We keep getting asked for a glass display cabinet for the home. People want to show crockery, books and ornaments from the front and both sides, and keep the dust off them. It should look slim and light on its feet, with a glazed front that opens. Reckon on 1,000 a year. It goes out in flat packs and two people put it together at home with hand tools, so keep the whole thing under 70 kg. We're a furniture works with metal and wood shops: machining, routing, laser and punch, tube and sheet work, welding, veneering, wet paint and powder. Outside suppliers do castings, mouldings, extrusions, plating, glass and hardware.

Stay within 1,100 mm wide, 2,100 mm high and 550 mm out from the wall, with everything on it. I want four levels, each taking things 330 mm tall and a 300 mm dinner plate lying flat. Each level carries 18 kg and sags no more than 4 mm. Leave 150 mm clear underneath for cleaning, and allow for floors that are 10 mm out.

Whatever opens should swing back past 150 degrees, stay shut by itself and open with a pull under 30 N. All glass to EN 12150, and the owner must be able to change a broken pane. It has to stand on its own on a level floor with the front wide open while it's being built, then be fixed to the wall. Skirting boards run up to 20 mm thick and the cabinet must go over them. Once fixed, it should hold against a child pulling the top edge forward with 200 N.

# The design

**What the cabinet has to carry**

Eighteen kilos is 177 N a level. I size the shelves and floor for 210 N. The goods are no problem for a steel frame. The harder demands are 70 kg with glass on three sides of the display, a flat pack that ends up square, and doors that pull the weight forward when open.

I take 1000 × 440 mm over the top and 1860 mm high. Shelves at 625, 1025 and 1425 mm, with the floor at 210 mm, make the four levels. The tightest is the top one, with 365 mm under the door stop.

**One door or two**

One door would be about a metre wide at the size limit. It has twice the weight of a half-width door and its centre is twice as far out, so the hinges see four times the moment. It also sweeps a metre of room. I use two doors, each 452 × 1587 mm.

Frameless glass doors would look slimmer. But in 6 mm glass, a pane of that size weighs 10.8 kg (0.717 m² × 15 kg/m²) and needs holes for its hinges. A frame of 25 × 20 × 1 mm steel tube round 3 mm glass comes to about 9 kg complete, and the pane stays a plain rectangle.

Concealed hinges usually need a 35 mm cup, which a 25 mm stile can't hold. I buy lift-off hinges, three a door, with the pin 5.5 mm in front of the door's face. The door then swings to 197°, where its face meets the post. The sideways pull from its weight is small: 88 N × 229 mm over 1291 mm between the outer hinges is 16 N. The door drops onto its 25 mm pins half open. Shut, it has only 4 mm above it, so it can't be lifted off.

Two 15 N magnetic catches hold each door, with its steel rails as strikes. At the handle that is 30 N × 387 / 438 = 27 N. Rubber bumpers on two steel stops set the shut position, and slots in the catches let the magnets be set to match.

The gaps round the doors are 4 to 6 mm, enough to let dust in. Brush strips close them, with a pile only as high as each gap, to keep their drag low. They are stuck along the top and bottom of each door, down the right door's meeting stile, and to the posts between the hinges.

**Flat, yet square**

A fully welded carcass is square for good but ships as a crate of air. Loose bars pack smallest, but leave every corner for the owner to square. I go between. Each side is a welded frame that holds its own glass. The front and rear rails are welded in pairs to folded end angles, making a base and a head. Eight M6 screws through the end angles draw the rail ends against the posts.

The side frames hold the cabinet square from front to back. Sideways, the back does it: 0.6 mm sheet, screwed to rails and stiles at 20 points. Its holes are 7.5 mm for 4.2 mm screws, so it takes up 1.6 mm of frame error each way before it is tightened. Where the wall brackets' M6 screws pass through it, the holes are 9.5 mm, to keep that play. The halves are alike, one turned over, so four of these wide holes stay empty at the bottom rail. The price is that friction under the screw heads holds the cabinet square. One back panel would be 911 mm wide and set the size of the pack. Two halves of 455 mm, joined on a centre upright, match the doors.

Posts are 35 × 45 × 1 mm tube. The legs below them taper to 30 × 37 mm for looks. Each is two open folded halves, because a closed tapered box can't be folded on a straight punch.

**Shelves**

Glass shelves suit a display. But 6 mm glass, 944 × 376 mm, weighs 5.3 kg and sags about 4.6 mm under 177 N plus its own weight. That misses the limit. I use a folded 0.8 mm tray. In steel it is about 3.5 kg with its ribs, and three of them would bring the cabinet to 74 kg. In aluminium each is 1.2 kg, though the ribs are harder to weld. Its long edges fold down 25 mm and return 20 mm. Counting 20 mm of deck, each edge has I ≈ 5,500 mm⁴, so 105 N spread over 900 mm gives 0.9 mm in steel and three times as much, about 2.6 mm, in aluminium. Four ribs carry the deck to those edges. The floor is welded into the base, so it and its ribs are steel.

The tray is longer than the 920 mm between the posts, so that its ends reach towards the glass. It goes in tilted by 20°, before the doors are hung. Shelf heights are fixed, since the supports are welded to the posts.

**Glass**

Tempered panes can't be trimmed and vary in size, so I leave room: 2 mm of air at each side and 3 mm above, with 3 mm setting blocks below. An EPDM channel keeps glass off steel. A welded lip stands outside, and screwed beads press the channel from inside. Take off the beads and the pane comes out.

**Feet and wall**

Bought M8 feet screw into weld nuts, with about 15 mm of travel. The 10 mm high hexagon lets a 22 mm spanner in under the leg.

With both doors at 90°, 18 kg of door hangs about 450 mm ahead of the cabinet's centre, and 11 kg of back, stiles and upright sits about 210 mm behind it. That puts the balance point of 68 kg about 85 mm forward, which leaves about 120 mm to the front edge of the feet. At a centre height near 1,000 mm, the empty cabinet tips at about 7°. It stands, but it needs the wall.

Two folded 3 mm brackets reach 25 mm back, over the skirting, and 50 mm above the top, where a driver has room. A 200 N pull at the middle of the top puts 100 N on each, but a pull at one end puts 200 N × 725 / 450 = 322 N on the nearer bracket. At up to 74 mm above the bracket's own screws, that gives 23,800 N·mm. A bracket 45 mm wide has 52.5 mm³ at its screw holes and would be at 454 MPa, against 235 MPa yield. So they are 120 mm wide, which gives 160 mm³ and 149 MPa. The bracket levers on its lower edge, 13 mm below its two screws, so each takes 322 N × 87 / 13 / 2, or about 1,080 N. They are M6, in rivet nuts in the rail.

**Making a thousand a year**

No steel piece earns a die at this number.

- **Tube, flat and angle (S235):** sawn square; tubes drilled in a jig.
- **Sheet pieces (DC01; shelves and their ribs in soft 5754 aluminium):** laser cut and, except for the handles' flat backplates, folded, so they need corner reliefs and holes clear of the bends. Returned edges need a gooseneck punch.
- **Plates and brackets:** laser cut from 3 mm S235.
- **Handles:** bent from 8 mm rod, tapped at the ends.
- **Glazing channel:** extruded and mitred.

Weldments are dressed, then powder coated black with threads masked and hinge bores plugged; a 5.2 mm bore has only 0.2 mm of play on its pin. The back panels are grey. Panes, hinges, catches, brush strips, feet and fasteners are bought. Rivet nuts, rubber, brush strips and glass go in after the oven.

At home, the owners join the back halves on their upright, screw base and head to one side frame, and add the other side. Next come the top, the back and the brackets. They make the diagonals equal before tightening the back. Then they stand the cabinet up, lay in the shelves, drop on the doors, level it, fix it to the wall and set the catches.

**Against the brief**

- **Width, height, depth:** met. 1000 mm of 1100; 1910 mm of 2100, to the top of the brackets; 490 mm of 550, from wall to handles.
- **Mass under 70 kg:** not yet shown. The estimate is 68 kg, of which 17 kg is glass, and the 2 kg left must cover paint and sheet tolerances. The aluminium shelves save 10.4 × (1 − 2.7 / 7.85) = 6.8 kg. The cabinet is to be weighed with its paint on.
- **Four levels, 330 mm goods, 300 mm plates:** met, with 365 mm of height and at least 370 mm of deck depth.
- **18 kg, 4 mm sag:** not yet shown. In aluminium the shelves' edges use up about 2.6 mm, and the 0.8 mm deck sags further between its ribs. That sag must be worked out before release; if it is more than the 1.4 mm left, the shelves need closer ribs or a thicker deck. Shelves, floor and the loaded cabinet are to be tested.
- **Room underneath:** met, 170 mm against 150 mm.
- **Floor 10 mm out:** met, 15 mm.
- **Doors past 150°:** met, 197°. Nothing cushions that end, so a door thrown open can chip the paint. A bumper has to be added there; it isn't in the model yet.
- **Stay shut, under 30 N:** 27 N from the catches' rating, which leaves only 3 N for the drag of the brush strips; to be tested. If the pull goes over 30 N, weaker catches must be bought.
- **Glass to EN 12150, replaceable:** met. The shelves have to come out before a side pane can.
- **Flat pack, two people, hand tools:** met in layout; a trial build is to be done.
- **Stands with doors open:** met on a level floor, with about 7° in hand when empty.
- **Skirting 20 mm:** met. The legs leave 25 mm, and the lowest back screws about 23 mm.
- **200 N pull:** not yet shown. The brackets hold by calculation, at 149 MPa for a pull at one end of the top. The rivet nuts' hold in the 1 mm rail, at about 1,080 N each, and the owner's wall plugs are to be tested.
- **Dust:** not fully met. There is still a 1 mm slit at each hinge, where no brush strip fits, and a hole of 6 × 4 mm at each end of the gap between the doors. Both need small seals, still to be designed. The doors' pull and shutting are to be tested with the strips on.

The brackets also show above the top from some angles. I accept that for a wall screw the owner can reach.

design.py (build123d, millimetres) builds the pieces and their assembly, and ends with product, the parts list, where each made piece names the folder of its shop programs. Part 1 of 2:

FILE: design.py
"""Knock-down steel display cabinet with two glazed doors, glazed sides and three shelves."""
from math import cos, radians

from build123d import *


BOTH = (-1, 1)
CORNERS = [(s, f) for s in BOTH for f in BOTH]
X, Y, Z = Vector(1, 0, 0), Vector(0, 1, 0), Vector(0, 0, 1)
ABOVE, BELOW = (Align.CENTER, Align.CENTER, Align.MIN), (Align.CENTER, Align.CENTER, Align.MAX)
BEHIND = (Align.CENTER, Align.MIN, Align.CENTER)

# Carcass
WIDTH, DEPTH, HEIGHT = 1000, 440, 1860
TOP_H, TOP_R, OVERHANG = 15, 5, 5
POST_W, POST_D, RAIL = 35, 45, 40
STILE, STILE_T, UPRIGHT_W = 35, 15, 25
LEG_H, TOE_W, TOE_D = 170, 30, 37
WALL = 1  # tubes, legs, battens and beads
PANEL, DECK, STRIP, PLATE = 0.6, 0.8, 1.5, 3  # gauges of panels and ribs, of shelves and floor, of fittings, of plates
WELD_GAP, CUT_SHORT, VENT = 0.2, 1, 4  # root gap of seams; allowance on what fits between rails; vent hole
CORNER_R, HEM, LEG_RETURN = 2, 6, 10  # corners of blanks; length of a hem in thicknesses; a leg's seams from its outer faces
END_W, END_H, END_BOLT = 30, 38, 140  # end angles of base and head, and their screws from the middle
FOOT_FLATS, FOOT_H = 22, 10  # the glide is a hexagon, raised so that a spanner enters under the leg
FOOT_STUD, FOOT_PITCH = 25, 1.25  # M8 levelling foot
X_OUT, Y_OUT = WIDTH / 2 - OVERHANG, DEPTH / 2 - OVERHANG
X_IN, Y_IN, Y_END = X_OUT - POST_W, Y_OUT - POST_D, Y_OUT - RAIL
X_POST, Y_POST, Y_RAIL = X_OUT - POST_W / 2, Y_OUT - POST_D / 2, Y_OUT - RAIL / 2
X_FOOT, Y_FOOT = X_OUT - TOE_W / 2, Y_OUT - TOE_D / 2
X_STILE, Y_STILE = X_IN - STILE / 2, Y_OUT - STILE_T / 2
Z_TOP = HEIGHT - TOP_H
Z_SILL, Z_HEAD, Z_MID = LEG_H + RAIL, Z_TOP - RAIL, (LEG_H + Z_TOP) / 2
OPENING = Z_HEAD - Z_SILL

# Holes for standard fasteners
PAN, PAN_PILOT, PAN_CLEAR = 3.5, 2.7, 4  # pan head tapping screw ST3.5
WAFER, WAFER_PILOT, WAFER_LOOSE = 4.2, 3.2, 7.5  # tapping screw ST4.2 with an 11 mm wafer head
M4, M4_CORE, M4_CLEAR, M4_LOOSE = 4, 3.3, 4.5, 5  # ISO 7380 M4
M6, M6_CLEAR, M6_LOOSE, M6_WIDE = 6, 6.6, 7.5, 9.5  # ISO 7380 M6
CLINCH_HOLE = 8.7  # self-clinching nut M6
M8, WELD_NUT_HOLE, WELD_NUT_H, WELD_NUT_PILOT = 8, 10.5, 6.5, 0.9  # DIN 929 M8
RIVET_NUT = {M4: (6, 6.8, 8), M6: (9, 9.8, 12)}  # hole, head and set length of flush rivet nuts

# Shelves, floor, top and back
SHELF_Z, SHELF_H, SHELF_X, SHELF_Y = (625, 1025, 1425), 25, 472, 188
KERB_H, KERB_Y = 26, 198
ANGLE, SUPPORT_L, SHELF_PLAY = 15, 20, 2  # supports and door stops are cut from angle 15 x 15 x 3
SUPPORT_Y = SHELF_Y + SHELF_PLAY + PLATE
Y_SHELF = Y_OUT - STILE_T - SUPPORT_Y
RETURN, NOTCH_X, NOTCH_Y = 20, X_IN - 6.5, Y_IN - Y_SHELF - 4  # return under a long edge; notches for the posts
SHELF_LOAD, SHELF_TILT, RIB_TURN = 210, 20, 35  # newtons; degrees on the way in
HAT_W, HAT_BRIM, RIB_L, RIB_H = 30, 12, 348, SHELF_H - 2 * DECK - WELD_GAP
RIB_X, FLOOR_RIB_X = (-420, -140, 140, 420), (-230, 0, 230)
TOP_RETURN, TOP_RELIEF, TOP_TAB = 8, 1.5, 15
BATTEN_L, BATTEN_Y, X_TOP_SCREW = 992, 110, X_IN - 17
BACK_W, BACK_H, BACK_GAP, BACK_SEAM = 455, 1663, 1, 8  # a half; gap between the halves; screw line on the upright
ANCHOR_X, BRACKET_W, BRACKET_HOLES, SKIRTING = 225, 120, 60, 25  # wall brackets: they bridge a skirting board
BRACKET_TAIL, BRACKET_KNEE, BRACKET_UP = 13, 18, 85  # from the bracket's own screws
ANCHOR_UP, ANCHOR_SLOT, ANCHOR_HOLE = 67, 22, 8.5  # upright slot that passes an 8 mm drill and wall plug
BACK_ROWS, BACK_COLUMNS = (-750, -250, 250, 750), (45, 150, 300)  # the columns pass beside the brackets
BRACKET_COLUMNS = (ANCHOR_X - BRACKET_HOLES / 2, ANCHOR_X + BRACKET_HOLES / 2)

# Doors
GAP, HINGE_GAP, MEETING_GAP = 4, 5, 6
DOOR_TUBE, DOOR_T = 25, 20  # the border is a tube and a flush lip, with a hairline between them
X_MEET, X_HUNG = (MEETING_GAP + DOOR_TUBE) / 2, X_IN - HINGE_GAP - DOOR_TUBE / 2
X_DOOR, Y_DOOR, Y_SHUT = (X_HUNG + X_MEET) / 2, DOOR_T / 2 - Y_OUT, DOOR_T - Y_OUT
DOOR_W, DOOR_H = X_HUNG - X_MEET + DOOR_TUBE, OPENING - 2 * GAP
SWING = 197  # the door's face meets the post
STOP_L, BUMPER_D, BUMPER_T, BUMPER_X, BUMPER_UP = 70, 8, 2, 25, 10  # stops with bumpers behind the meeting stiles
CATCH_X, CATCH_HOLES, CATCH_D, CATCH_POLE, CATCH_FLANGE = 70, 36, 16, 2, 2
Y_CATCH = Y_SHUT + CATCH_POLE + CATCH_D / 2
HANDLE_X, HANDLE_Z, HANDLE_HOLES, HANDLE_D = 19, 980, 96, 8  # standard 96 mm handle centres
HANDLE_LEG, HANDLE_R, HANDLE_BEND = 14, 12, 80
HANDLE_TAP, HANDLE_DRILL, SLEEVE_D, SLEEVE_HOLE = 9, 11.5, 8, 8.3  # the screws clamp through sleeves in the stile
BOW_R = HANDLE_R + (HANDLE_HOLES / 2 - HANDLE_R) / cos(radians(HANDLE_BEND))
BACKPLATE_L, BACKPLATE_W, BACKPLATE_DROP = 156, 12, 12

# Glazing
LIP, LIP_T, LIP_SET = 12, 1.5, 4
GLASS, RUBBER, GRIP = 3, 1, 0.5  # pane; wall of its rubber channel, which is so much narrower than the glass
FIN, FIN_T, SQUEEZE = 2, 0.8, 1.4  # the channel's two fins, and how far lip and bead fold them
SIDE_ROOM, HEAD_ROOM = 2, 3  # air beside and above an edged pane, which may be 2 over size; its blocks leave as much below
BLOCK_L, BLOCK_W, BLOCK_X = 40, 6, 100  # setting blocks
REBATE, LAP = GLASS + 2 * (RUBBER + FIN) - SQUEEZE, LIP - RUBBER - HEAD_ROOM
SIDE_LIGHT, DOOR_LIGHT = (2 * Y_IN, OPENING), (DOOR_W - 2 * DOOR_TUBE, DOOR_H - 2 * DOOR_TUBE)
SIDE_PANE, DOOR_PANE = ((w - 2 * (RUBBER + SIDE_ROOM), h - 2 * (RUBBER + HEAD_ROOM)) for w, h in (SIDE_LIGHT, DOOR_LIGHT))
X_LIP = X_OUT - LIP_SET - LIP_T / 2
X_PANE, Y_PANE = X_LIP - (LIP_T + REBATE) / 2, LIP_T + REBATE / 2 - Y_OUT
BEAD_EDGE, BEAD_TAIL, BEAD_PLAY = 7.5, 7, 0.5  # screw line from a tube's edge; flange beyond it; room beside the web
RELIEF_L, RELIEF_W = 170, 10  # where a long door bead passes the handle's screws
LONG_SCREWS, SHORT_SCREWS = (-705, -235, 235, 705), (-120, 120)  # along the beads

# Lift-off hinges
HINGE_Z, HINGE_L, KNUCKLE_D, PIN_OUT = (362, 857, 1653), 70, 9, 5.5
PIN_D, PIN_L, PIN_PLAY, THRUST = 5, 25, 0.2, 1  # pin and its brass washer; the door leaf's bore is plugged for the coat
LEAF_T, FRAME_LEAF, DOOR_LEAF, HINGE_HOLES = 2, 32, 16, 44
X_PIN, Y_PIN = X_IN - HINGE_GAP / 2, -Y_OUT - PIN_OUT

# Brush strips round the doors: the pile is as high as its gap, but drawn short, as it gives way when a door swings or lifts
BRUSH_W, BRUSH_BEND = 6, 3
X_BRUSH, MEETING_BRUSH = X_PIN + BRUSH_BEND / 2, DOOR_H
END_BRUSH = HINGE_Z[0] - HINGE_L / 2 - Z_SILL - CUT_SHORT  # between rail and hinge
LOW_BRUSH, HIGH_BRUSH = (b - a - HINGE_L - CUT_SHORT for a, b in zip(HINGE_Z, HINGE_Z[1:]))  # between hinges


def facing(origin, z, y=None):
    """A place whose z axis, and y axis if given, point the stated ways."""
    return Plane(origin=origin, x_dir=None if y is None else y.cross(z), z_dir=z).location


def tube(plane, w, h, length):
    with BuildPart() as p:
        with BuildSketch(plane):
            RectangleRounded(w, h, 2 * WALL)
            offset(amount=-WALL, mode=Mode.SUBTRACT)
        extrude(amount=length / 2, both=True)
    return p.part


def angle_bar(length):
    with BuildPart() as p:
        with BuildSketch(Plane.YZ):
            Rectangle(ANGLE, PLATE, align=Align.MIN)
            Rectangle(PLATE, ANGLE, align=Align.MIN)
        extrude(amount=length / 2, both=True)
    return p.part


def folded(plane, corners, t, length, rounded=False):
    """Sheet that lies to the left of a line of corners, bent at an inside radius of one thickness."""
    v = [Vector(c) for c in corners]
    with BuildPart() as p:
        with BuildSketch(plane) as s:
            with BuildLine():
                Polyline(corners)
                offset(amount=t, side=Side.LEFT, kind=Kind.INTERSECTION)
            make_face()
            for before, corner, after in zip(v, v[1:], v[2:]):
                inside, outside = s.vertices().sort_by_distance(corner)[:2].sort_by_distance((before + after) / 2)
                fillet(inside, t)
                fillet(s.vertices().sort_by_distance(outside)[0], 2 * t)
        extrude(amount=length / 2, both=True)
        if rounded:
            tips = p.faces().filter_by(lambda face: abs(face.area - t * length) < 0.01)
            fillet(tips.edges().group_by(SortBy.LENGTH)[0], CORNER_R)
    return p.part


def hemmed(plane, w, h, t, length):
    """Sheet with two edges folded down and hemmed inward."""
    r = 1.5 * t
    with BuildPart() as p:
        add(folded(plane, [(w / 2, r - h), (w / 2, 0), (-w / 2, 0), (-w / 2, r - h)], t, length))
        with BuildSketch(plane):
            with BuildLine():
                turn = JernArc((-w / 2, r - h), (0, -1), r, 180)
                PolarLine(turn @ 1, HEM * t - r, 90)
                offset(amount=t, side=Side.LEFT)
            make_face()
            mirror(about=Plane.YZ)
        extrude(amount=length / 2, both=True)
    return p.part


def returned(y, h, inward, t, length):
    """Sheet with its long edges folded down and then inward."""
    return folded(Plane.YZ, [(y - inward, -h), (y, -h), (y, 0), (-y, 0), (-y, -h), (inward - y, -h)], t, length)


def hat(h, t, length):
    a, b = HAT_W / 2, HAT_W / 2 + HAT_BRIM
    return folded(Plane.YZ, [(-b, h - t), (-a, h - t), (-a, 0), (a, 0), (a, h - t), (b, h - t)], t, length)


def slab(w, h, t):
    with BuildPart() as p:
        Box(w, h, t)
    return p.part


def end_plate(w, h, hole):
    """A plate that is let into a tube of these sizes."""
    with BuildPart() as p:
        with BuildSketch():
            RectangleRounded(w - 2 * WALL, h - 2 * WALL, WALL)
        extrude(amount=PLATE)
        Hole(hole / 2)
    return p.part


def nut_hole(thread):
    hole, head, _ = RIVET_NUT[thread]
    CounterSinkHole(hole / 2, head / 2, WALL, 90)


# Side frames
def post(side, hinges):
    with BuildPart() as p:
        add(tube(Plane.XY, POST_W, POST_D, Z_TOP - LEG_H))
        with Locations([facing((side * (BEAD_EDGE - POST_W / 2), POST_D / 2, z), Y) for z in LONG_SCREWS]):
            Hole(WAFER_PILOT / 2, WALL)
        for z in hinges:
            with Locations(facing((-side * POST_W / 2, 0, z - Z_MID), -side * X, Z)), GridLocations(0, HINGE_HOLES, 1, 2):
                nut_hole(M4)
    return p.part


def make_left_post():
    return post(-1, HINGE_Z)


def make_right_post():
    return post(1, HINGE_Z)


def make_rear_post():
    return post(-1, ())


def make_post_cap():  # against the post's outer walls
    return end_plate(POST_W - 2 * WELD_GAP, POST_D - 2 * WELD_GAP, VENT)


def leg(side, inner):
    """One of a leg's two open halves: the plumb outer faces with two returns, or the tapered inner corner."""
    # The halves are seam welded, butt welded under the post and dressed flush
    x, seam = POST_W - TOE_W if side > 0 else 0, LEG_RETURN + WELD_GAP * inner
    with BuildPart() as p:
        Wedge(POST_W, LEG_H - FOOT_H, POST_D, x, 0, x + TOE_W, TOE_D, rotation=(-90, 0, 0), align=BEHIND)
        fillet(p.edges().sort_by(SortBy.LENGTH)[-4:], 2 * WALL)
        offset(amount=-WALL, openings=p.faces().filter_by(Plane.XY))
        with Locations((-side * seam, seam)):
            Box(POST_W, POST_D, 2 * LEG_H, mode=Mode.INTERSECT if inner else Mode.SUBTRACT)
    return p.part


def make_left_hand_leg():
    return leg(-1, False)


def make_right_hand_leg():
    return leg(1, False)


def make_left_hand_taper():
    return leg(-1, True)


def make_right_hand_taper():
    return leg(1, True)


def make_foot_plate():  # the leg's halves are closed round it
    return end_plate(TOE_W, TOE_D, WELD_NUT_HOLE)


def make_side_rail():
    with BuildPart() as p:
        add(tube(Plane.ZX, RAIL, POST_W, 2 * Y_IN))
        with Locations([facing((-POST_W / 2, f * END_BOLT, 0), -X) for f in BOTH]):
            nut_hole(M6)
    return p.part


def make_back_stile():
    with BuildPart() as p:
        add(tube(Plane.XY, STILE, STILE_T, OPENING - CUT_SHORT))
        with Locations([facing((0, STILE_T / 2, z), Y) for z in BACK_ROWS]):
            Hole(WAFER_PILOT / 2, WALL)
    return p.part


def make_shelf_support():  # fillet welded end-on to its post; its upright leg keeps the shelf off door and back
    return angle_bar(SUPPORT_L)


# Base and head: each is two cross rails welded to two end angles
def make_front_rail():
    """Its +z face looks into the cabinet; turned over, a lower rail is an upper one."""
    with BuildPart() as p:
        add(tube(Plane.YZ, RAIL, RAIL, 2 * X_IN))
        with Locations([(s * CATCH_X, Y_CATCH + Y_RAIL, RAIL / 2) for s in BOTH]), GridLocations(CATCH_HOLES, 0, 2, 1):
            Hole(PAN_PILOT / 2, WALL)
    return p.part


def make_rear_rail():
    with BuildPart() as p:
        add(tube(Plane.YZ, RAIL, RAIL, 2 * X_IN))
        with Locations([facing((s * x, RAIL / 2, 0), Y) for s in BOTH for x in BACK_COLUMNS]):
            Hole(WAFER_PILOT / 2, WALL)
        with Locations([facing((s * x, RAIL / 2, 0), Y) for s in BOTH for x in BRACKET_COLUMNS]):  # only the upper rail gets the nuts
            nut_hole(M6)
    return p.part


def make_end_angle():  # welded on its inside only; its two screws draw the rails' ends against the posts
    with BuildPart() as p:
        add(folded(Plane.XZ, [(0, -END_H), (0, 0), (-END_W, 0)], STRIP, 2 * Y_END))
        with Locations([facing((0, f * END_BOLT, -RAIL / 2), X) for f in BOTH]):
            Hole(M6_CLEAR / 2)
        with Locations([(X_TOP_SCREW - X_IN, f * BATTEN_Y) for f in BOTH]):  # the top's screws, or the floor's plug welds
            Hole(M6_LOOSE / 2)
    return p.part


def make_door_stop():
    return angle_bar(STOP_L)


# Back: the upright joins the halves into one panel, whose wide holes take up the frame's errors
def make_centre_upright():
    with BuildPart() as p:
        add(tube(Plane.XY, UPRIGHT_W, STILE_T, OPENING - 4 * CUT_SHORT))
        with Locations([facing((s * BACK_SEAM, STILE_T / 2, z), Y) for s in BOTH for z in BACK_ROWS]):
            Hole(PAN_PILOT / 2, WALL)
    return p.part


def make_back_half():
    """Its origin lies on the cabinet's centre line."""
    x = (BACK_GAP + BACK_W) / 2
    with BuildPart() as p:
        with BuildSketch(Plane.XZ):  # both long edges are hemmed to the rear
            with Locations((x, 1.5 * PANEL)):
                SlotOverall(BACK_W, 3 * PANEL)
                SlotOverall(BACK_W - 2 * PANEL, PANEL, mode=Mode.SUBTRACT)
            with Locations((x, 2.5 * PANEL)):
                Rectangle(BACK_W - 2 * HEM * PANEL, 2 * PANEL, mode=Mode.SUBTRACT)
        extrude(amount=BACK_H / 2, both=True)
        with Locations([(BACK_SEAM, z) for z in BACK_ROWS]):
            Hole(PAN_CLEAR / 2)
        with Locations([(X_STILE, z) for z in BACK_ROWS] + [(x, u * (OPENING + RAIL) / 2) for u in BOTH for x in BACK_COLUMNS]):
            Hole(WAFER_LOOSE / 2)
        with Locations([(x, u * (OPENING + RAIL) / 2) for u in BOTH for x in BRACKET_COLUMNS]):  # used at the top only
            Hole(M6_WIDE / 2)
    return p.part


def make_wall_bracket():  # against tipping; fixed above the top once the cabinet is level, with the owner's plug, screw and washer
    z = SKIRTING - PLATE
    with BuildPart() as p:
        add(folded(Plane.YZ, [(-BRACKET_TAIL, 0), (BRACKET_KNEE, 0), (BRACKET_KNEE, z), (BRACKET_UP, z)], PLATE, BRACKET_W, True))
        with GridLocations(BRACKET_HOLES, 0, 2, 1):
            Hole(M6_CLEAR / 2)
        with BuildSketch(Pos(0, ANCHOR_UP, z)):
            SlotOverall(ANCHOR_SLOT, ANCHOR_HOLE, rotation=90)
        extrude(amount=PLATE, mode=Mode.SUBTRACT)
    return p.part


# Top, floor and shelves
def make_top():
    """Tabs of the long edges wrap round the corners, which are welded shut and dressed."""
    between = DEPTH - 2 * (TOP_R + TOP_TAB)
    with BuildPart() as p:
        add(returned(DEPTH / 2, TOP_H, TOP_RETURN, PANEL, WIDTH - 2 * (TOP_R + TOP_RELIEF)))
        add(hemmed(Plane.XZ, WIDTH, TOP_H, PANEL, between - 2 * WELD_GAP))
        with BuildSketch():
            RectangleRounded(WIDTH - 4 * PANEL, DEPTH - 4 * PANEL, TOP_R - 2 * PANEL)
        extrude(amount=-PANEL)
        with BuildSketch(Plane.XY.offset(-2 * PANEL)):
            RectangleRounded(WIDTH, DEPTH, TOP_R)
            offset(amount=-PANEL, mode=Mode.SUBTRACT)
            Rectangle(WIDTH, between, mode=Mode.SUBTRACT)
        extrude(amount=4 * PANEL - TOP_H)
    return p.part


def make_top_batten():
    with BuildPart() as p:
        add(hat(TOP_H - PANEL, WALL, BATTEN_L))
        with GridLocations(2 * X_TOP_SCREW, 0, 2, 1):
            Hole(CLINCH_HOLE / 2)
    return p.part


def make_floor_panel():
    """Welded into the base: its front edge is folded down behind the sill, its rear edge up into a kerb between the back stiles."""
    front, low = DECK - Y_END, 2 * DECK - SHELF_H
    corners = [(RETURN - Y_END, low), (front, low), (front, 0), (KERB_Y, 0), (KERB_Y, KERB_H), (Y_OUT - WALL, KERB_H)]
    with BuildPart() as p:
        add(folded(Plane.YZ, corners, DECK, 2 * (X_IN - STILE) - GAP))
        with Locations((0, front + DECK, DECK / 2)):
            Box(2 * X_IN - CUT_SHORT, KERB_Y - front - 3 * DECK, DECK, align=BEHIND)
        with Locations((0, Y_STILE, KERB_H - 2 * DECK)):
            Box(UPRIGHT_W + GAP, RAIL, KERB_H, align=ABOVE, mode=Mode.SUBTRACT)
    return p.part


def make_shelf():
    """Alike at front and rear, so that it fits either way round."""
    with BuildPart() as p:
        add(hemmed(Plane.XZ, 2 * SHELF_X, SHELF_H, DECK, 2 * NOTCH_Y))
        add(returned(SHELF_Y, SHELF_H, RETURN, DECK, 2 * NOTCH_X))
    return p.part


def make_shelf_rib():  # its ends lie in the returns
    return hat(RIB_H, PANEL, RIB_L)


def make_floor_rib():  # in steel; its rear end is welded to the rail
    return hat(RIB_H, PANEL, RIB_L)


# Doors
def door_tube(length, screws, side=-1):
    with BuildPart() as p:
        add(tube(Plane.XY, DOOR_TUBE, DOOR_T, length))
        with Locations([facing((side * (DOOR_TUBE / 2 - BEAD_EDGE), DOOR_T / 2, z), Y) for z in screws]):
            Hole(PAN_PILOT / 2, WALL)
    return p.part


def make_door_rail():
    return door_tube(DOOR_LIGHT[0], SHORT_SCREWS)


def make_hinge_stile():
    return door_tube(DOOR_H, LONG_SCREWS)


def meeting_stile(side):
    with BuildPart() as p:
        add(door_tube(DOOR_H, LONG_SCREWS, side))
        for way, d in ((-1, M4_CLEAR), (1, SLEEVE_HOLE)):
            with Locations(facing((side * (HANDLE_X - X_MEET), way * DOOR_T / 2, HANDLE_Z - Z_MID), way * Y, Z)), GridLocations(0, HANDLE_HOLES, 1, 2):
                Hole(d / 2, WALL)
    return p.part


def make_left_meeting_stile():
    return meeting_stile(-1)


def make_right_meeting_stile():
    return meeting_stile(1)

def make_handle():
    with BuildPart() as p:
        with BuildLine(Plane.YZ):
            run = Line((HANDLE_HOLES / 2, 0), (HANDLE_HOLES / 2, HANDLE_LEG))
            for r, angle in ((HANDLE_R, HANDLE_BEND), (BOW_R, 180 - 2 * HANDLE_BEND), (HANDLE_R, HANDLE_BEND)):
                run = JernArc(run @ 1, run % 1, r, angle)
            Line(run @ 1, (-HANDLE_HOLES / 2, 0))
        with BuildSketch(Pos(0, HANDLE_HOLES / 2)):
            Circle(HANDLE_D / 2)
        sweep()
        with Locations(Rot(0, 180, 0)), GridLocations(0, HANDLE_HOLES, 1, 2):
            CounterBoreHole(M4_CORE / 2, M4 / 2, HANDLE_TAP, HANDLE_DRILL)
    return p.part


def make_backplate():
    with BuildPart() as p:
        with BuildSketch(Pos(0, -BACKPLATE_DROP)):
            SlotOverall(BACKPLATE_L, BACKPLATE_W, rotation=90)
        extrude(amount=STRIP)
        with GridLocations(0, HANDLE_HOLES, 1, 2):
            Hole(M4_CLEAR / 2)
    return p.part


# Glazing: each pane stands on two blocks in a rebate, between welded lips and screwed beads
def make_long_lip():
    return slab(LIP_T, LIP, SIDE_LIGHT[1] - CUT_SHORT)


def make_short_lip():
    return slab(LIP_T, SIDE_LIGHT[0] - 2 * LIP - CUT_SHORT, LIP)


def make_long_door_lip():
    return slab(LIP, LIP_T, DOOR_LIGHT[1] - CUT_SHORT)


def make_short_door_lip():
    return slab(DOOR_LIGHT[0] - 2 * LIP - CUT_SHORT, LIP_T, LIP)


def gasket(edge):  # mitred rubber channel with two soft fins, which grips one edge of a pane
    root, tip = (GLASS + RUBBER) / 2, GLASS / 2 + RUBBER + FIN - FIN_T / 2
    with BuildPart() as p:
        with BuildSketch():
            with Locations((0, (LAP - RUBBER) / 2)):
                Rectangle(GLASS + 2 * RUBBER, LAP + RUBBER)
            for e in BOTH:
                SlotCenterPoint((e * (root + tip) / 2, LAP / 2), (e * tip, (LAP + tip - root) / 2), FIN_T)
            Rectangle(GLASS - GRIP, LAP, align=(Align.CENTER, Align.MIN), mode=Mode.SUBTRACT)
        extrude(amount=edge / 2 + LIP, both=True)
        for u in BOTH:
            split(bisect_by=Plane(u * edge / 2 * Z, z_dir=Y + u * Z), keep=Keep.BOTTOM)
    return p.part


def make_long_side_gasket():
    return gasket(SIDE_PANE[1])


def make_short_side_gasket():
    return gasket(SIDE_PANE[0])


def make_long_door_gasket():
    return gasket(DOOR_PANE[1])


def make_short_door_gasket():
    return gasket(DOOR_PANE[0])

def bead(corners, length, screws, hole):
    with BuildPart() as p:
        add(folded(Plane.YZ, [(-BEAD_TAIL, 0), *corners], WALL, length - CUT_SHORT, True))
        with Locations([(x, 0) for x in screws]):
            Hole(hole / 2)
    return p.part


def make_side_bead():  # an angle whose wide holes let it be pushed against the gasket
    y = X_PANE - REBATE / 2 - X_IN - BEAD_EDGE
    return bead([(y, 0), (y, LIP)], SIDE_LIGHT[1], LONG_SCREWS, WAFER_LOOSE)


def door_bead(length, screws):  # a Z from the frame's back down to the gasket
    y, z = BEAD_EDGE + BEAD_PLAY, LIP_T + REBATE - DOOR_T
    return bead([(y, 0), (y, z), (BEAD_EDGE + LIP, z)], length, screws, PAN_CLEAR)


def make_long_door_bead():
    with BuildPart() as p:
        add(door_bead(DOOR_LIGHT[1], LONG_SCREWS))
        with Locations((0, -BEAD_TAIL)):
            Box(RELIEF_L, RELIEF_W, 2 * WALL, align=BEHIND, mode=Mode.SUBTRACT)
    return p.part


def make_short_door_bead():
    return door_bead(DOOR_LIGHT[0] - 2 * LIP, SHORT_SCREWS)


# Bought parts
def hinge_leaf(side, end, width):
    """A leaf on one side of the gap, with its knuckle on the z axis at the lower or upper end."""
    x = side * (HINGE_GAP - LEAF_T) / 2
    with BuildPart() as p:
        with BuildSketch(Plane.XY.offset(end * THRUST / 2)):
            Circle(KNUCKLE_D / 2)
            with Locations((x, PIN_OUT / 2)):
                Rectangle(LEAF_T, PIN_OUT)
        extrude(amount=end * (HINGE_L - THRUST) / 2)
        with Locations((x, PIN_OUT)):
            Box(LEAF_T, width, HINGE_L, align=BEHIND)
    return p.part


def make_frame_leaf(side):
    with BuildPart() as p:
        add(hinge_leaf(side, -1, FRAME_LEAF))
        Cylinder(KNUCKLE_D / 2 - 0.5, THRUST)
        Cylinder(PIN_D / 2, PIN_L, align=ABOVE)
        chamfer(p.edges().filter_by(GeomType.CIRCLE).sort_by(Axis.Z)[-1], 1)
        with Locations(facing((0, PIN_OUT + POST_D / 2, 0), X, Z)), GridLocations(0, HINGE_HOLES, 1, 2):
            Hole(M4_LOOSE / 2)
    return p.part


def make_door_leaf(side):
    with BuildPart() as p:
        add(hinge_leaf(-side, 1, DOOR_LEAF))
        Hole((PIN_D + PIN_PLAY) / 2, PIN_L + 2)
    return p.part


def make_screw(d, length, head_d, head_h):  # without its socket or recess
    with BuildPart() as p:
        Cylinder(head_d / 2, head_h, align=ABOVE)
        fillet(p.edges().sort_by(Axis.Z)[-1], 0.8 * head_h)
        Cylinder(d / 2, length, align=BELOW)
    return p.part


def make_clinch_nut():
    with BuildPart() as p:
        Cylinder(5.5, 4, align=ABOVE)
        Cylinder(CLINCH_HOLE / 2, 0.9, align=BELOW)
        Hole(M6 / 2)
    return p.part


def make_weld_nut():
    with BuildPart() as p:
        with BuildSketch():
            RegularPolygon(7, 6, major_radius=False)
        extrude(amount=WELD_NUT_H)
        Cylinder((WELD_NUT_HOLE - WELD_GAP) / 2, WELD_NUT_PILOT, align=BELOW)
        Hole(M8 / 2)
    return p.part


def make_rivet_nut(thread):  # without its knurl and the bulge that setting raises
    hole, head, length = RIVET_NUT[thread]
    with BuildPart() as p:
        Cylinder(hole / 2, length, align=BELOW)
        Cone(hole / 2, head / 2, (head - hole) / 2, align=BELOW)
        Hole(thread / 2)
    return p.part


def make_handle_sleeve():
    with BuildPart() as p:
        Cylinder(SLEEVE_D / 2, DOOR_T, align=ABOVE)
        Hole(M4_CLEAR / 2)
    return p.part


def make_foot():
    with BuildPart() as p:
        with BuildSketch():
            RegularPolygon(FOOT_FLATS / 2, 6, major_radius=False, rotation=30)
        extrude(amount=FOOT_H)
        chamfer(p.edges().group_by(Axis.Z)[0], 0.5)
        Cylinder(M8 / 2, FOOT_H + FOOT_STUD, align=ABOVE)
    return p.part


def make_magnetic_catch():  # the steel door rail is its strike
    with BuildPart() as p:
        with BuildSketch():
            RectangleRounded(CATCH_HOLES + 10, CATCH_D, 2)
            with GridLocations(CATCH_HOLES, 0, 2, 1):
                SlotOverall(8, PAN_CLEAR, rotation=90, mode=Mode.SUBTRACT)
        extrude(amount=CATCH_FLANGE)
        Box(CATCH_HOLES - 10, CATCH_D, 14, align=ABOVE)
        with Locations([(0, -CATCH_POLE - CATCH_D / 2, z) for z in (8, 12)]):  # pole plates
            Box(22, CATCH_POLE, 1.2, align=BEHIND)
    return p.part


def make_bumper():
    with BuildPart() as p:
        Cone(BUMPER_D / 2 - 0.65, BUMPER_D / 2, BUMPER_T, align=BELOW)
    return p.part


def make_stile_plug():  # its oversize ribs are drawn at the size of the bore
    with BuildPart() as p:
        with BuildSketch():
            RectangleRounded(DOOR_TUBE, DOOR_T, 2 * WALL)
        with BuildSketch(*[Plane.XY.offset(-z) for z in (4, 7, 10)]):
            RectangleRounded(DOOR_TUBE - 2 * WALL, DOOR_T - 2 * WALL, WALL)
        extrude(amount=1)
        Box(DOOR_TUBE - 5, DOOR_T - 5, 11, align=BELOW)
        Box(DOOR_TUBE - 8, DOOR_T - 8, 11, align=BELOW, mode=Mode.SUBTRACT)
    return p.part


def make_door_brush():  # without its soft ends, which climb over the heads of the stile plugs
    with BuildPart() as p:
        Box(DOOR_LIGHT[0], BRUSH_W, GAP - BRUSH_BEND, align=ABOVE)
    return p.part


if __name__ == "__main__":
    pan_screw, wafer_screw = make_screw(PAN, 9.5, 6.6, 2.9), make_screw(WAFER, 9.5, 11, 2.2)
    top_screw, rail_screw = (make_screw(M6, length, 10.5, 3.3) for length in (10, 16))
    hinge_screw, handle_screw = (make_screw(M4, length, 7.6, 2.2) for length in (10, 30))  # M4 and M6 with a locking patch

    # s: left or right; f: front or rear; u: lower or upper; e: a door's meeting or hinged edge
    rail_z = {u: Z_MID + u * (OPENING + RAIL) / 2 for u in BOTH}
    left_legs, right_legs = ([facing((hand * f * X_POST, f * Y_POST, LEG_H), Z, -f * Y) for f in BOTH] for hand in (1, -1))
    feet = [Pos(s * X_FOOT, f * Y_FOOT) for s, f in CORNERS]
    rail_nuts = [facing((s * X_IN, f * END_BOLT, rail_z[u]), -s * X) for s, u in CORNERS for f in BOTH]
    bracket_nuts = [facing((s * x, Y_OUT, rail_z[1]), Y) for s in BOTH for x in BRACKET_COLUMNS]
    top_nuts = [Pos(s * X_TOP_SCREW, f * BATTEN_Y, Z_TOP + WALL) for f in BOTH for s in BOTH]
    back_screws = [facing((s * X_STILE, Y_OUT + PANEL, Z_MID + z), Y) for s in BOTH for z in BACK_ROWS]
    back_screws += [facing((s * x, Y_OUT + PANEL, rail_z[u]), Y) for u in BOTH for x in BACK_COLUMNS for s in BOTH]
    supports = [facing((s * (X_IN - SUPPORT_L / 2), Y_SHELF + f * SUPPORT_Y, z - SHELF_H - PLATE), Z, -f * Y) for s, f in CORNERS for z in SHELF_Z]
    ribs = [(x, Y_SHELF, z - DECK - RIB_H) for z in SHELF_Z for x in RIB_X]
    side_panes = [facing((s * X_PANE, 0, Z_MID), X, Z) for s in BOTH]
    door_panes = [facing((s * X_DOOR, Y_PANE, Z_MID), -Y, Z) for s in BOTH]
    blocks = [pane * Pos(e * BLOCK_X, (HEAD_ROOM - h) / 2) for panes, (w, h) in ((side_panes, SIDE_LIGHT), (door_panes, DOOR_LIGHT)) for pane in panes for e in BOTH]
    side_beads = [facing((s * (X_IN + BEAD_EDGE), f * Y_IN, Z_MID), -f * Y, s * X) for s, f in CORNERS]
    long_beads = [facing((s * (X_DOOR + e * (DOOR_LIGHT[0] / 2 + BEAD_EDGE)), Y_SHUT, Z_MID), Y, -s * e * X) for s, e in CORNERS]
    short_beads = [facing((s * X_DOOR, Y_SHUT, Z_MID + u * (DOOR_LIGHT[1] / 2 + BEAD_EDGE)), Y, -u * Z) for s, u in CORNERS]
    door_stops = [facing((0, Y_SHUT + BUMPER_T, Z_MID + u * OPENING / 2), -u * Z, Y) for u in BOTH]
    catches = [facing((s * CATCH_X, Y_CATCH, Z_MID + u * OPENING / 2), -u * Z, Y) for u, s in CORNERS]
    hinges = {s: [Pos(s * X_PIN, Y_PIN, z) for z in HINGE_Z] for s in BOTH}
    rivet_nuts = [facing((s * X_IN, -Y_POST, z + u * HINGE_HOLES / 2), -s * X) for s in BOTH for z in HINGE_Z for u in BOTH]
    handles = [facing((s * HANDLE_X, -Y_OUT, HANDLE_Z), -Y, Z) for s in BOTH]
    sleeves = [facing((s * HANDLE_X, WALL - Y_OUT, HANDLE_Z + u * HANDLE_HOLES / 2), Y) for s, u in CORNERS]

    def long_edges(panes, size):
        return [pane * facing((e * size[0] / 2, 0, 0), Y, -e * X) for pane in panes for e in BOTH]

    def short_edges(panes, size):
        return [pane * facing((0, u * size[1] / 2, 0), X, -u * Y) for pane in panes for u in BOTH]

    def on_beads(places, screws):
        return [place * Pos(x, 0, WALL) for place in places for x in screws]

    def copies(piece, places, shift=Pos()):
        return [place * shift * piece for place in places]

    assembly = Compound(children=[
        Pos(-X_POST, -Y_POST, Z_MID) * make_left_post(),  # Left post-1
        Pos(X_POST, -Y_POST, Z_MID) * make_right_post(),  # Right post-1
        *copies(make_rear_post(), [facing((s * X_POST, Y_POST, Z_MID), s * Z, -Y) for s in BOTH]),  # Rear post
        *copies(make_post_cap(), [Pos(s * (X_POST + WELD_GAP), f * (Y_POST + WELD_GAP), Z_TOP - PLATE) for s, f in CORNERS]),  # Post cap
        *copies(make_left_hand_leg(), left_legs),  # Left hand leg
        *copies(make_left_hand_taper(), left_legs),  # Left hand taper
        *copies(make_right_hand_leg(), right_legs),  # Right hand leg
        *copies(make_right_hand_taper(), right_legs),  # Right hand taper
        *copies(make_foot_plate(), feet, Pos(Z=FOOT_H)),  # Foot plate
        *copies(make_weld_nut(), feet, Pos(Z=FOOT_H + PLATE)),  # Weld nut
        *copies(make_foot(), feet),  # Foot
        *copies(make_side_rail(), [facing((s * X_POST, 0, rail_z[u]), Z, s * Y) for s, u in CORNERS]),  # Side rail
        *copies(make_long_lip(), [Pos(s * X_LIP, f * (Y_IN - LIP / 2), Z_MID) for s, f in CORNERS]),  # Long lip
        *copies(make_short_lip(), [Pos(s * X_LIP, 0, Z_MID + u * (OPENING - LIP) / 2) for s, u in CORNERS]),  # Short lip
        *copies(make_back_stile(), [Pos(s * X_STILE, Y_STILE, Z_MID) for s in BOTH]),  # Back stile
        *copies(make_shelf_support(), supports),  # Shelf support
        *copies(slab(BLOCK_L, HEAD_ROOM, BLOCK_W), blocks),  # Setting block
        *copies(slab(*SIDE_PANE, GLASS), side_panes),  # Side pane
        *copies(make_long_side_gasket(), long_edges(side_panes, SIDE_PANE)),  # Long side gasket
        *copies(make_short_side_gasket(), short_edges(side_panes, SIDE_PANE)),  # Short side gasket
        *copies(make_side_bead(), side_beads),  # Side bead
        *copies(wafer_screw, on_beads(side_beads, LONG_SCREWS)),  # Side bead screw
        *copies(make_front_rail(), [facing((0, -Y_RAIL, rail_z[u]), -u * Z, Y) for u in BOTH]),  # Front rail
        *copies(make_rear_rail(), [Pos(0, Y_RAIL, rail_z[u]) for u in BOTH]),  # Rear rail
        *copies(make_end_angle(), [facing((s * X_IN, 0, rail_z[u] + RAIL / 2), Z, s * Y) for u, s in CORNERS]),  # End angle
        *copies(make_rivet_nut(M6), rail_nuts + bracket_nuts),  # Rail nut
        *copies(rail_screw, rail_nuts, Pos(Z=STRIP)),  # Rail screw
        Pos(0, Y_STILE, Z_MID) * make_centre_upright(),  # Centre upright-1
        *copies(make_back_half(), [facing((0, Y_OUT, Z_MID), Y, -s * Z) for s in BOTH]),  # Back half
        *copies(pan_screw, [facing((s * BACK_SEAM, Y_OUT + PANEL, Z_MID + z), Y) for s in BOTH for z in BACK_ROWS]),  # Upright screw
        *copies(wafer_screw, back_screws),  # Back screw
        *copies(make_wall_bracket(), [facing((s * ANCHOR_X, Y_OUT + PANEL, rail_z[1]), Y, Z) for s in BOTH]),  # Wall bracket
        *copies(rail_screw, bracket_nuts, Pos(Z=PANEL + PLATE)),  # Bracket screw
        Pos(Z=HEIGHT) * make_top(),  # Top-1
        *copies(make_top_batten(), [Pos(0, f * BATTEN_Y, Z_TOP) for f in BOTH]),  # Top batten
        *copies(make_clinch_nut(), top_nuts),  # Top nut
        *copies(top_screw, top_nuts, Rot(0, 180, 0) * Pos(Z=WALL + STRIP)),  # Top screw
        Pos(Z=Z_SILL) * make_floor_panel(),  # Floor panel-1
        *copies(make_shelf(), [Pos(0, Y_SHELF, z) for z in SHELF_Z]),  # Shelf
        *copies(make_shelf_rib(), [facing(rib, Z, X) for rib in ribs]),  # Shelf rib
        *copies(make_floor_rib(), [facing((x, Y_END - RIB_L / 2, Z_SILL - RIB_H), Z, X) for x in FLOOR_RIB_X]),  # Floor rib
        *copies(make_door_stop(), door_stops),  # Door stop
        *copies(make_bumper(), [stop * facing((-s * u * BUMPER_X, 0, BUMPER_UP), Y) for u, stop in zip(BOTH, door_stops) for s in BOTH]),  # Bumper
        *copies(make_magnetic_catch(), catches),  # Magnetic catch
        *copies(pan_screw, [catch * Pos(e * CATCH_HOLES / 2, 0, CATCH_FLANGE) for catch in catches for e in BOTH]),  # Catch screw
        *copies(make_rivet_nut(M4), rivet_nuts),  # Rivet nut
        *copies(hinge_screw, rivet_nuts, Pos(Z=LEAF_T)),  # Hinge screw
        *copies(make_frame_leaf(-1), hinges[-1]),  # Left frame leaf
        *copies(make_frame_leaf(1), hinges[1]),  # Right frame leaf
        *copies(make_door_leaf(-1), hinges[-1]),  # Left door leaf
        *copies(make_door_leaf(1), hinges[1]),  # Right door leaf
        *copies(make_hinge_stile(), [facing((s * X_HUNG, Y_DOOR, Z_MID), s * Z, Y) for s in BOTH]),  # Hinge stile
        Pos(-X_MEET, Y_DOOR, Z_MID) * make_left_meeting_stile(),  # Left meeting stile-1
        Pos(X_MEET, Y_DOOR, Z_MID) * make_right_meeting_stile(),  # Right meeting stile-1
        *copies(make_door_rail(), [facing((s * X_DOOR, Y_DOOR, Z_MID + u * (DOOR_H - DOOR_TUBE) / 2), -u * X, Y) for s, u in CORNERS]),  # Door rail
        *copies(make_long_door_lip(), [Pos(s * (X_DOOR + e * (DOOR_LIGHT[0] - LIP) / 2), LIP_T / 2 - Y_OUT, Z_MID) for s, e in CORNERS]),  # Long door lip
        *copies(make_short_door_lip(), [Pos(s * X_DOOR, LIP_T / 2 - Y_OUT, Z_MID + u * (DOOR_LIGHT[1] - LIP) / 2) for s, u in CORNERS]),  # Short door lip
        *copies(make_stile_plug(), [facing((s * x, Y_DOOR, Z_MID + u * DOOR_H / 2), u * Z, Y) for s, u in CORNERS for x in (X_MEET, X_HUNG)]),  # Stile plug
        *copies(slab(*DOOR_PANE, GLASS), door_panes),  # Door pane
        *copies(make_long_door_gasket(), long_edges(door_panes, DOOR_PANE)),  # Long door gasket
        *copies(make_short_door_gasket(), short_edges(door_panes, DOOR_PANE)),  # Short door gasket
        *copies(make_long_door_bead(), long_beads),  # Long door bead
        *copies(make_short_door_bead(), short_beads),  # Short door bead
        *copies(pan_screw, on_beads(long_beads, LONG_SCREWS)),  # Long bead screw
        *copies(pan_screw, on_beads(short_beads, SHORT_SCREWS)),  # Short bead screw
        *copies(make_backplate(), handles),  # Backplate
        *copies(make_handle(), handles, Pos(Z=STRIP)),  # Handle
        *copies(make_handle_sleeve(), sleeves),  # Handle sleeve
        *copies(handle_screw, sleeves, Pos(Z=DOOR_T)),  # Handle screw
        *copies(make_door_brush(), [facing((s * X_DOOR, Y_DOOR, Z_MID + u * DOOR_H / 2), u * Z, Y) for s, u in CORNERS]),  # Door brush
        Pos(BRUSH_BEND / 2, Y_DOOR, Z_MID) * slab(MEETING_GAP - BRUSH_BEND, BRUSH_W, MEETING_BRUSH),  # Meeting brush-1

        *copies(slab(HINGE_GAP - BRUSH_BEND, BRUSH_W, END_BRUSH), [Pos(s * X_BRUSH, Y_DOOR, Z_MID + u * (OPENING - END_BRUSH - CUT_SHORT) / 2) for s, u in CORNERS]),  # Short hinge brush
        *copies(slab(HINGE_GAP - BRUSH_BEND, BRUSH_W, LOW_BRUSH), [Pos(s * X_BRUSH, Y_DOOR, (HINGE_Z[0] + HINGE_Z[1]) / 2) for s in BOTH]),  # Middle hinge brush
        *copies(slab(HINGE_GAP - BRUSH_BEND, BRUSH_W, HIGH_BRUSH), [Pos(s * X_BRUSH, Y_DOOR, (HINGE_Z[1] + HINGE_Z[2]) / 2) for s in BOTH]),  # Long hinge brush
    ])

    def run(piece, n=1, k=0):
        """Names of the k-th run of n copies of a piece."""
        return [f"{piece}-{n * k + i + 1}" for i in range(n)]

    def put(names, way, travel=60):
        return {"put": names, "from": way, "travel": travel}

    def joined(names, others, how):
        return [[a, b, how] for a in names for b in others]

    def paired(names, others, how):
        return [[a, b, how] for a, b in zip(names, others)]

    POSTS = ["Left post-1", "Rear post-1", "Right post-1", "Rear post-2"]
    LEGS = [[f"{hand} hand {half}-{n}" for half in ("leg", "taper")] for hand, n in (("Left", 1), ("Right", 2), ("Right", 1), ("Left", 2))]
    joins, order, joints, stops, bodies = [], [], [], [], {"carcass": run("Left post")}

    def edged_pane(kind, i, across):
        pane = run(f"{kind.title()} pane", 1, i)
        steps = [{"put": pane}]
        for piece, way in ((f"Long {kind} gasket", across), (f"Short {kind} gasket", Z)):
            joins.extend(joined(run(piece, 2, i), pane, "clamp"))
            steps += [put([name], e * way, 20) for name, e in zip(run(piece, 2, i), BOTH)]
        return {"group": f"{kind} pane {i + 1}", "steps": steps}

    # Side frames: MIG welded, lips and back stile stitched; rivet nuts and glass follow the coat
    for i, (s, hand) in enumerate(zip(BOTH, ("Left", "Right"))):
        front, rear = POSTS[2 * i:2 * i + 2]
        steps, glazing = [{"put": [front]}, put(run("Side rail", 2, i), Y), put([rear], Y)], []
        for k, f in enumerate(BOTH, 2 * i):
            (outer, inner), plate, nut, rail = LEGS[k], run("Foot plate", 1, k), run("Weld nut", 1, k), run("Side rail", 1, k)
            on_post = LEGS[k] + run("Post cap", 1, k) + run("Side rail", 2, i) + run("Long lip", 1, k) + run("Shelf support", 3, k)
            joins += joined(on_post, [POSTS[k]], "weld") + joined([inner] + plate, [outer], "weld") + joined([inner] + nut, plate, "weld")
            joins += joined(run("Short lip", 1, k), rail, "weld") + joined(run("Rail nut", 2, k), rail, "crimp")
            steps += [{"group": f"leg {k + 1}", "steps": [{"put": plate}, put(nut, Z), put([outer], Z), put([inner], Z)]}, put([f"@leg {k + 1}"], -Z),
                      put(run("Post cap", 1, k), Z), put(run("Shelf support", 3, k), -s * X)]
            glazing += [put(run("Side bead", 1, k), -f * Y, 20), put(run("Side bead screw", 4, k), -f * Y, 20)]
        joins += joined(run("Back stile", 1, i), [rear], "weld") + joined(run("Rivet nut", 6, i), [front], "crimp")
        joins += joined(run("Setting block", 2, i), run("Side rail", 1, 2 * i), "glue")
        joins += joined(run("Short side gasket", 1, 2 * i), run("Setting block", 2, i), "rests")
        steps += [put(run(piece, n, i), -s * X) for piece, n in
                  (("Long lip", 2), ("Short lip", 2), ("Back stile", 1), ("Rivet nut", 6), ("Rail nut", 4), ("Setting block", 2))]
        steps += [edged_pane("side", i, Y), put([f"@side pane {i + 1}"], -s * X, 100), *glazing]
        steps += [put(run(f"{hand} frame leaf", 3), -s * X), put(run("Hinge screw", 6, i), -s * X), put(run("Foot", 2, i), -Z)]
        brushes = run("Short hinge brush", 2, i) + run("Middle hinge brush", 1, i) + run("Long hinge brush", 1, i)
        joins += joined(brushes, [front], "glue")
        steps += [put(brushes, -s * X)]
        order += [{"group": f"{hand.lower()} side", "steps": steps}]

    # Base and head: MIG welded in a jig; the floor is plug welded to the end angles and TIG stitched to the rails
    floor_ribs, bracket_nut_names = run("Floor rib", len(FLOOR_RIB_X)), run("Rail nut", 4, 2)
    joins += joined(bracket_nut_names, ["Rear rail-2"], "crimp")
    joins += joined(floor_ribs + run("End angle", 2) + ["Front rail-1", "Rear rail-1"], run("Floor panel"), "weld") + joined(floor_ribs, ["Rear rail-1"], "weld")
    floor = [{"group": "floor", "steps": [{"put": run("Floor panel")}, put(floor_ribs, Y)]}, put(["@floor"], Z)]
    for i, (u, frame, extra) in enumerate(zip(BOTH, ("base", "head"), (floor, [put(bracket_nut_names, Y)]))):
        front, rear, stop = run("Front rail", 1, i), run("Rear rail", 1, i), run("Door stop", 1, i)
        joins += joined(run("End angle", 2, i), front + rear, "weld") + joined(stop, front, "weld") + joined(run("Bumper", 2, i), stop, "glue")
        order += [{"group": frame, "steps": [{"put": front}, put(stop, -u * Z), put(run("End angle", 2, i), Y), put(rear, Y), *extra, put(run("Bumper", 2, i), -Y),
                                             put(run("Magnetic catch", 2, i), -u * Z), put(run("Catch screw", 4, i), -u * Z)]}]

    # Top and shelves: battens and ribs are spot welded under them; a rib is swung into the returns and tacked there
    joins += paired(run("Top nut", 4), sorted(2 * run("Top batten", 2)), "press") + joined(run("Top batten", 2), run("Top"), "weld")
    order += [{"group": "top", "steps": [{"put": run("Top batten", 2)}, put(run("Top nut", 4), Z), put(run("Top"), Z)]}]
    for k, z in enumerate(SHELF_Z):
        shelf, names = run("Shelf", 1, k), run("Shelf rib", len(RIB_X), k)
        joins += joined(names, shelf, "weld") + joined(shelf, run("Shelf support", 12)[k::3], "rests")
        swings = [{"at": [x - s * (HAT_W / 2 + HAT_BRIM), Y_SHELF + RIB_L / 2, z], "axis": -s * Z, "angle": RIB_TURN} for x in RIB_X for s in BOTH if s * x > 0]
        order += [{"group": f"shelf {k + 1}", "steps": [{"put": shelf}] + [
            {"put": [name], "turn": swing, "path": [[0, -15, 0], [0, 0, -60]]} for name, swing in zip(names, swings)]}]

    # Carcass, built by the owner; the back is tightened with the diagonals equal
    order += [{"group": "back", "steps": [{"put": run("Centre upright")}, put(run("Back half", 2), Y), put(run("Upright screw", 8), Y)]},
              {"put": ["@left side"]}, put(["@base"], X), put(["@head"], X), put(run("Rail screw", 4), X),
              put(["@right side"], X, 100), put(run("Rail screw", 4, 1), -X), put(["@top"], Z), put(run("Top screw", 4), -Z),
              put(["@back"], Y), put(run("Back screw", len(back_screws)), Y), put(run("Wall bracket", 2), Y), put(run("Bracket screw", 4), Y)]
    for k, z in enumerate(SHELF_Z):  # a shelf goes in tilted and is lowered between the posts
        order += [{"put": [f"@shelf {k + 1}"], "turn": {"at": [-SHELF_X, 0, z], "axis": -Y, "angle": SHELF_TILT}, "path": [[24, 0, 12], [0, -DEPTH, 0]]}]

    # Doors: butt welded and dressed, lips stitched from behind; half open, a door drops onto its pins
    for i, (s, hand) in enumerate(zip(BOTH, ("Left", "Right"))):
        door, pin = f"{hand.lower()} door", {"at": [s * X_PIN, Y_PIN, HINGE_Z[1]], "axis": s * Z}
        meeting, hung, rails, leaves = run(f"{hand} meeting stile"), run("Hinge stile", 1, i), run("Door rail", 2, i), run(f"{hand} door leaf", 3)
        plugs, pane = run("Stile plug", 4, i), edged_pane("door", i, X)
        joins += joined(rails, meeting + hung, "weld") + joined(leaves, hung, "weld") + paired(plugs, 2 * (meeting + hung), "press")
        joins += paired(run("Long door lip", 2, i) + run("Short door lip", 2, i), meeting + hung + rails, "weld")
        joins += joined(run("Setting block", 2, 2 + i), rails[:1], "glue")
        frame = [{"put": hung}, put(rails, -s * X), put(meeting, -s * X), put(run("Long door lip", 2, i), -Y), put(run("Short door lip", 2, i), -Y),
                 put(leaves, s * X), put(plugs[:2], -Z), put(plugs[2:], Z), put(run("Setting block", 2, 2 + i), Y)]
        fittings = [put(run(piece, n, i), way) for piece, n, way in
                    (("Long door bead", 2, Y), ("Long bead screw", 8, Y), ("Short door bead", 2, Y), ("Short bead screw", 4, Y),
                     ("Backplate", 1, -Y), ("Handle", 1, -Y), ("Handle sleeve", 2, Y), ("Handle screw", 2, Y))]
        brushes = run("Door brush", 2, i)
        joins += paired(brushes, rails, "glue")
        fittings += [put(brushes[:1], -Z), put(brushes[1:], Z)]
        if s > 0:  # the right door's brush closes the gap between the doors
            joins += joined(run("Meeting brush"), meeting, "glue")
            fittings += [put(run("Meeting brush"), -X)]
        order += [{"group": door, "steps": [*frame, pane, put(["@" + pane["group"]], Y), *fittings]},
                  {"put": ["@" + door], "turn": {**pin, "angle": 90}, "path": [[0, 0, PIN_L + 2], [0, -60, 0]]}]
        bodies[door] = [name for step in frame + pane["steps"] + fittings for name in step["put"]]
        # Two magnets hold a door shut; open, it swings free
        joints += [{"name": door, "type": "hinge", "on": "carcass", "moves": door, **pin, "range": [0, SWING], "lifts_off": True,
                    "holds_by": run("Magnetic catch", 1, i) + rails[:1]}]
        stops += [{"joint": door, "at": 0, "between": run("Bumper", 1, i) + meeting}, {"joint": door, "at": SWING, "between": rails[:1] + [POSTS[2 * i]]}]

    for foot, (s, f) in zip(run("Foot", 4), CORNERS):
        bodies[foot.lower()] = [foot]
        joints += [{"name": foot.lower(), "type": "screw", "on": "carcass", "moves": foot.lower(), "at": [s * X_FOOT, f * Y_FOOT, FOOT_H],
                    "axis": -Z, "pitch": FOOT_PITCH, "range": [0, 360 * (FOOT_STUD / FOOT_PITCH + 1)], "comes_out": True}]
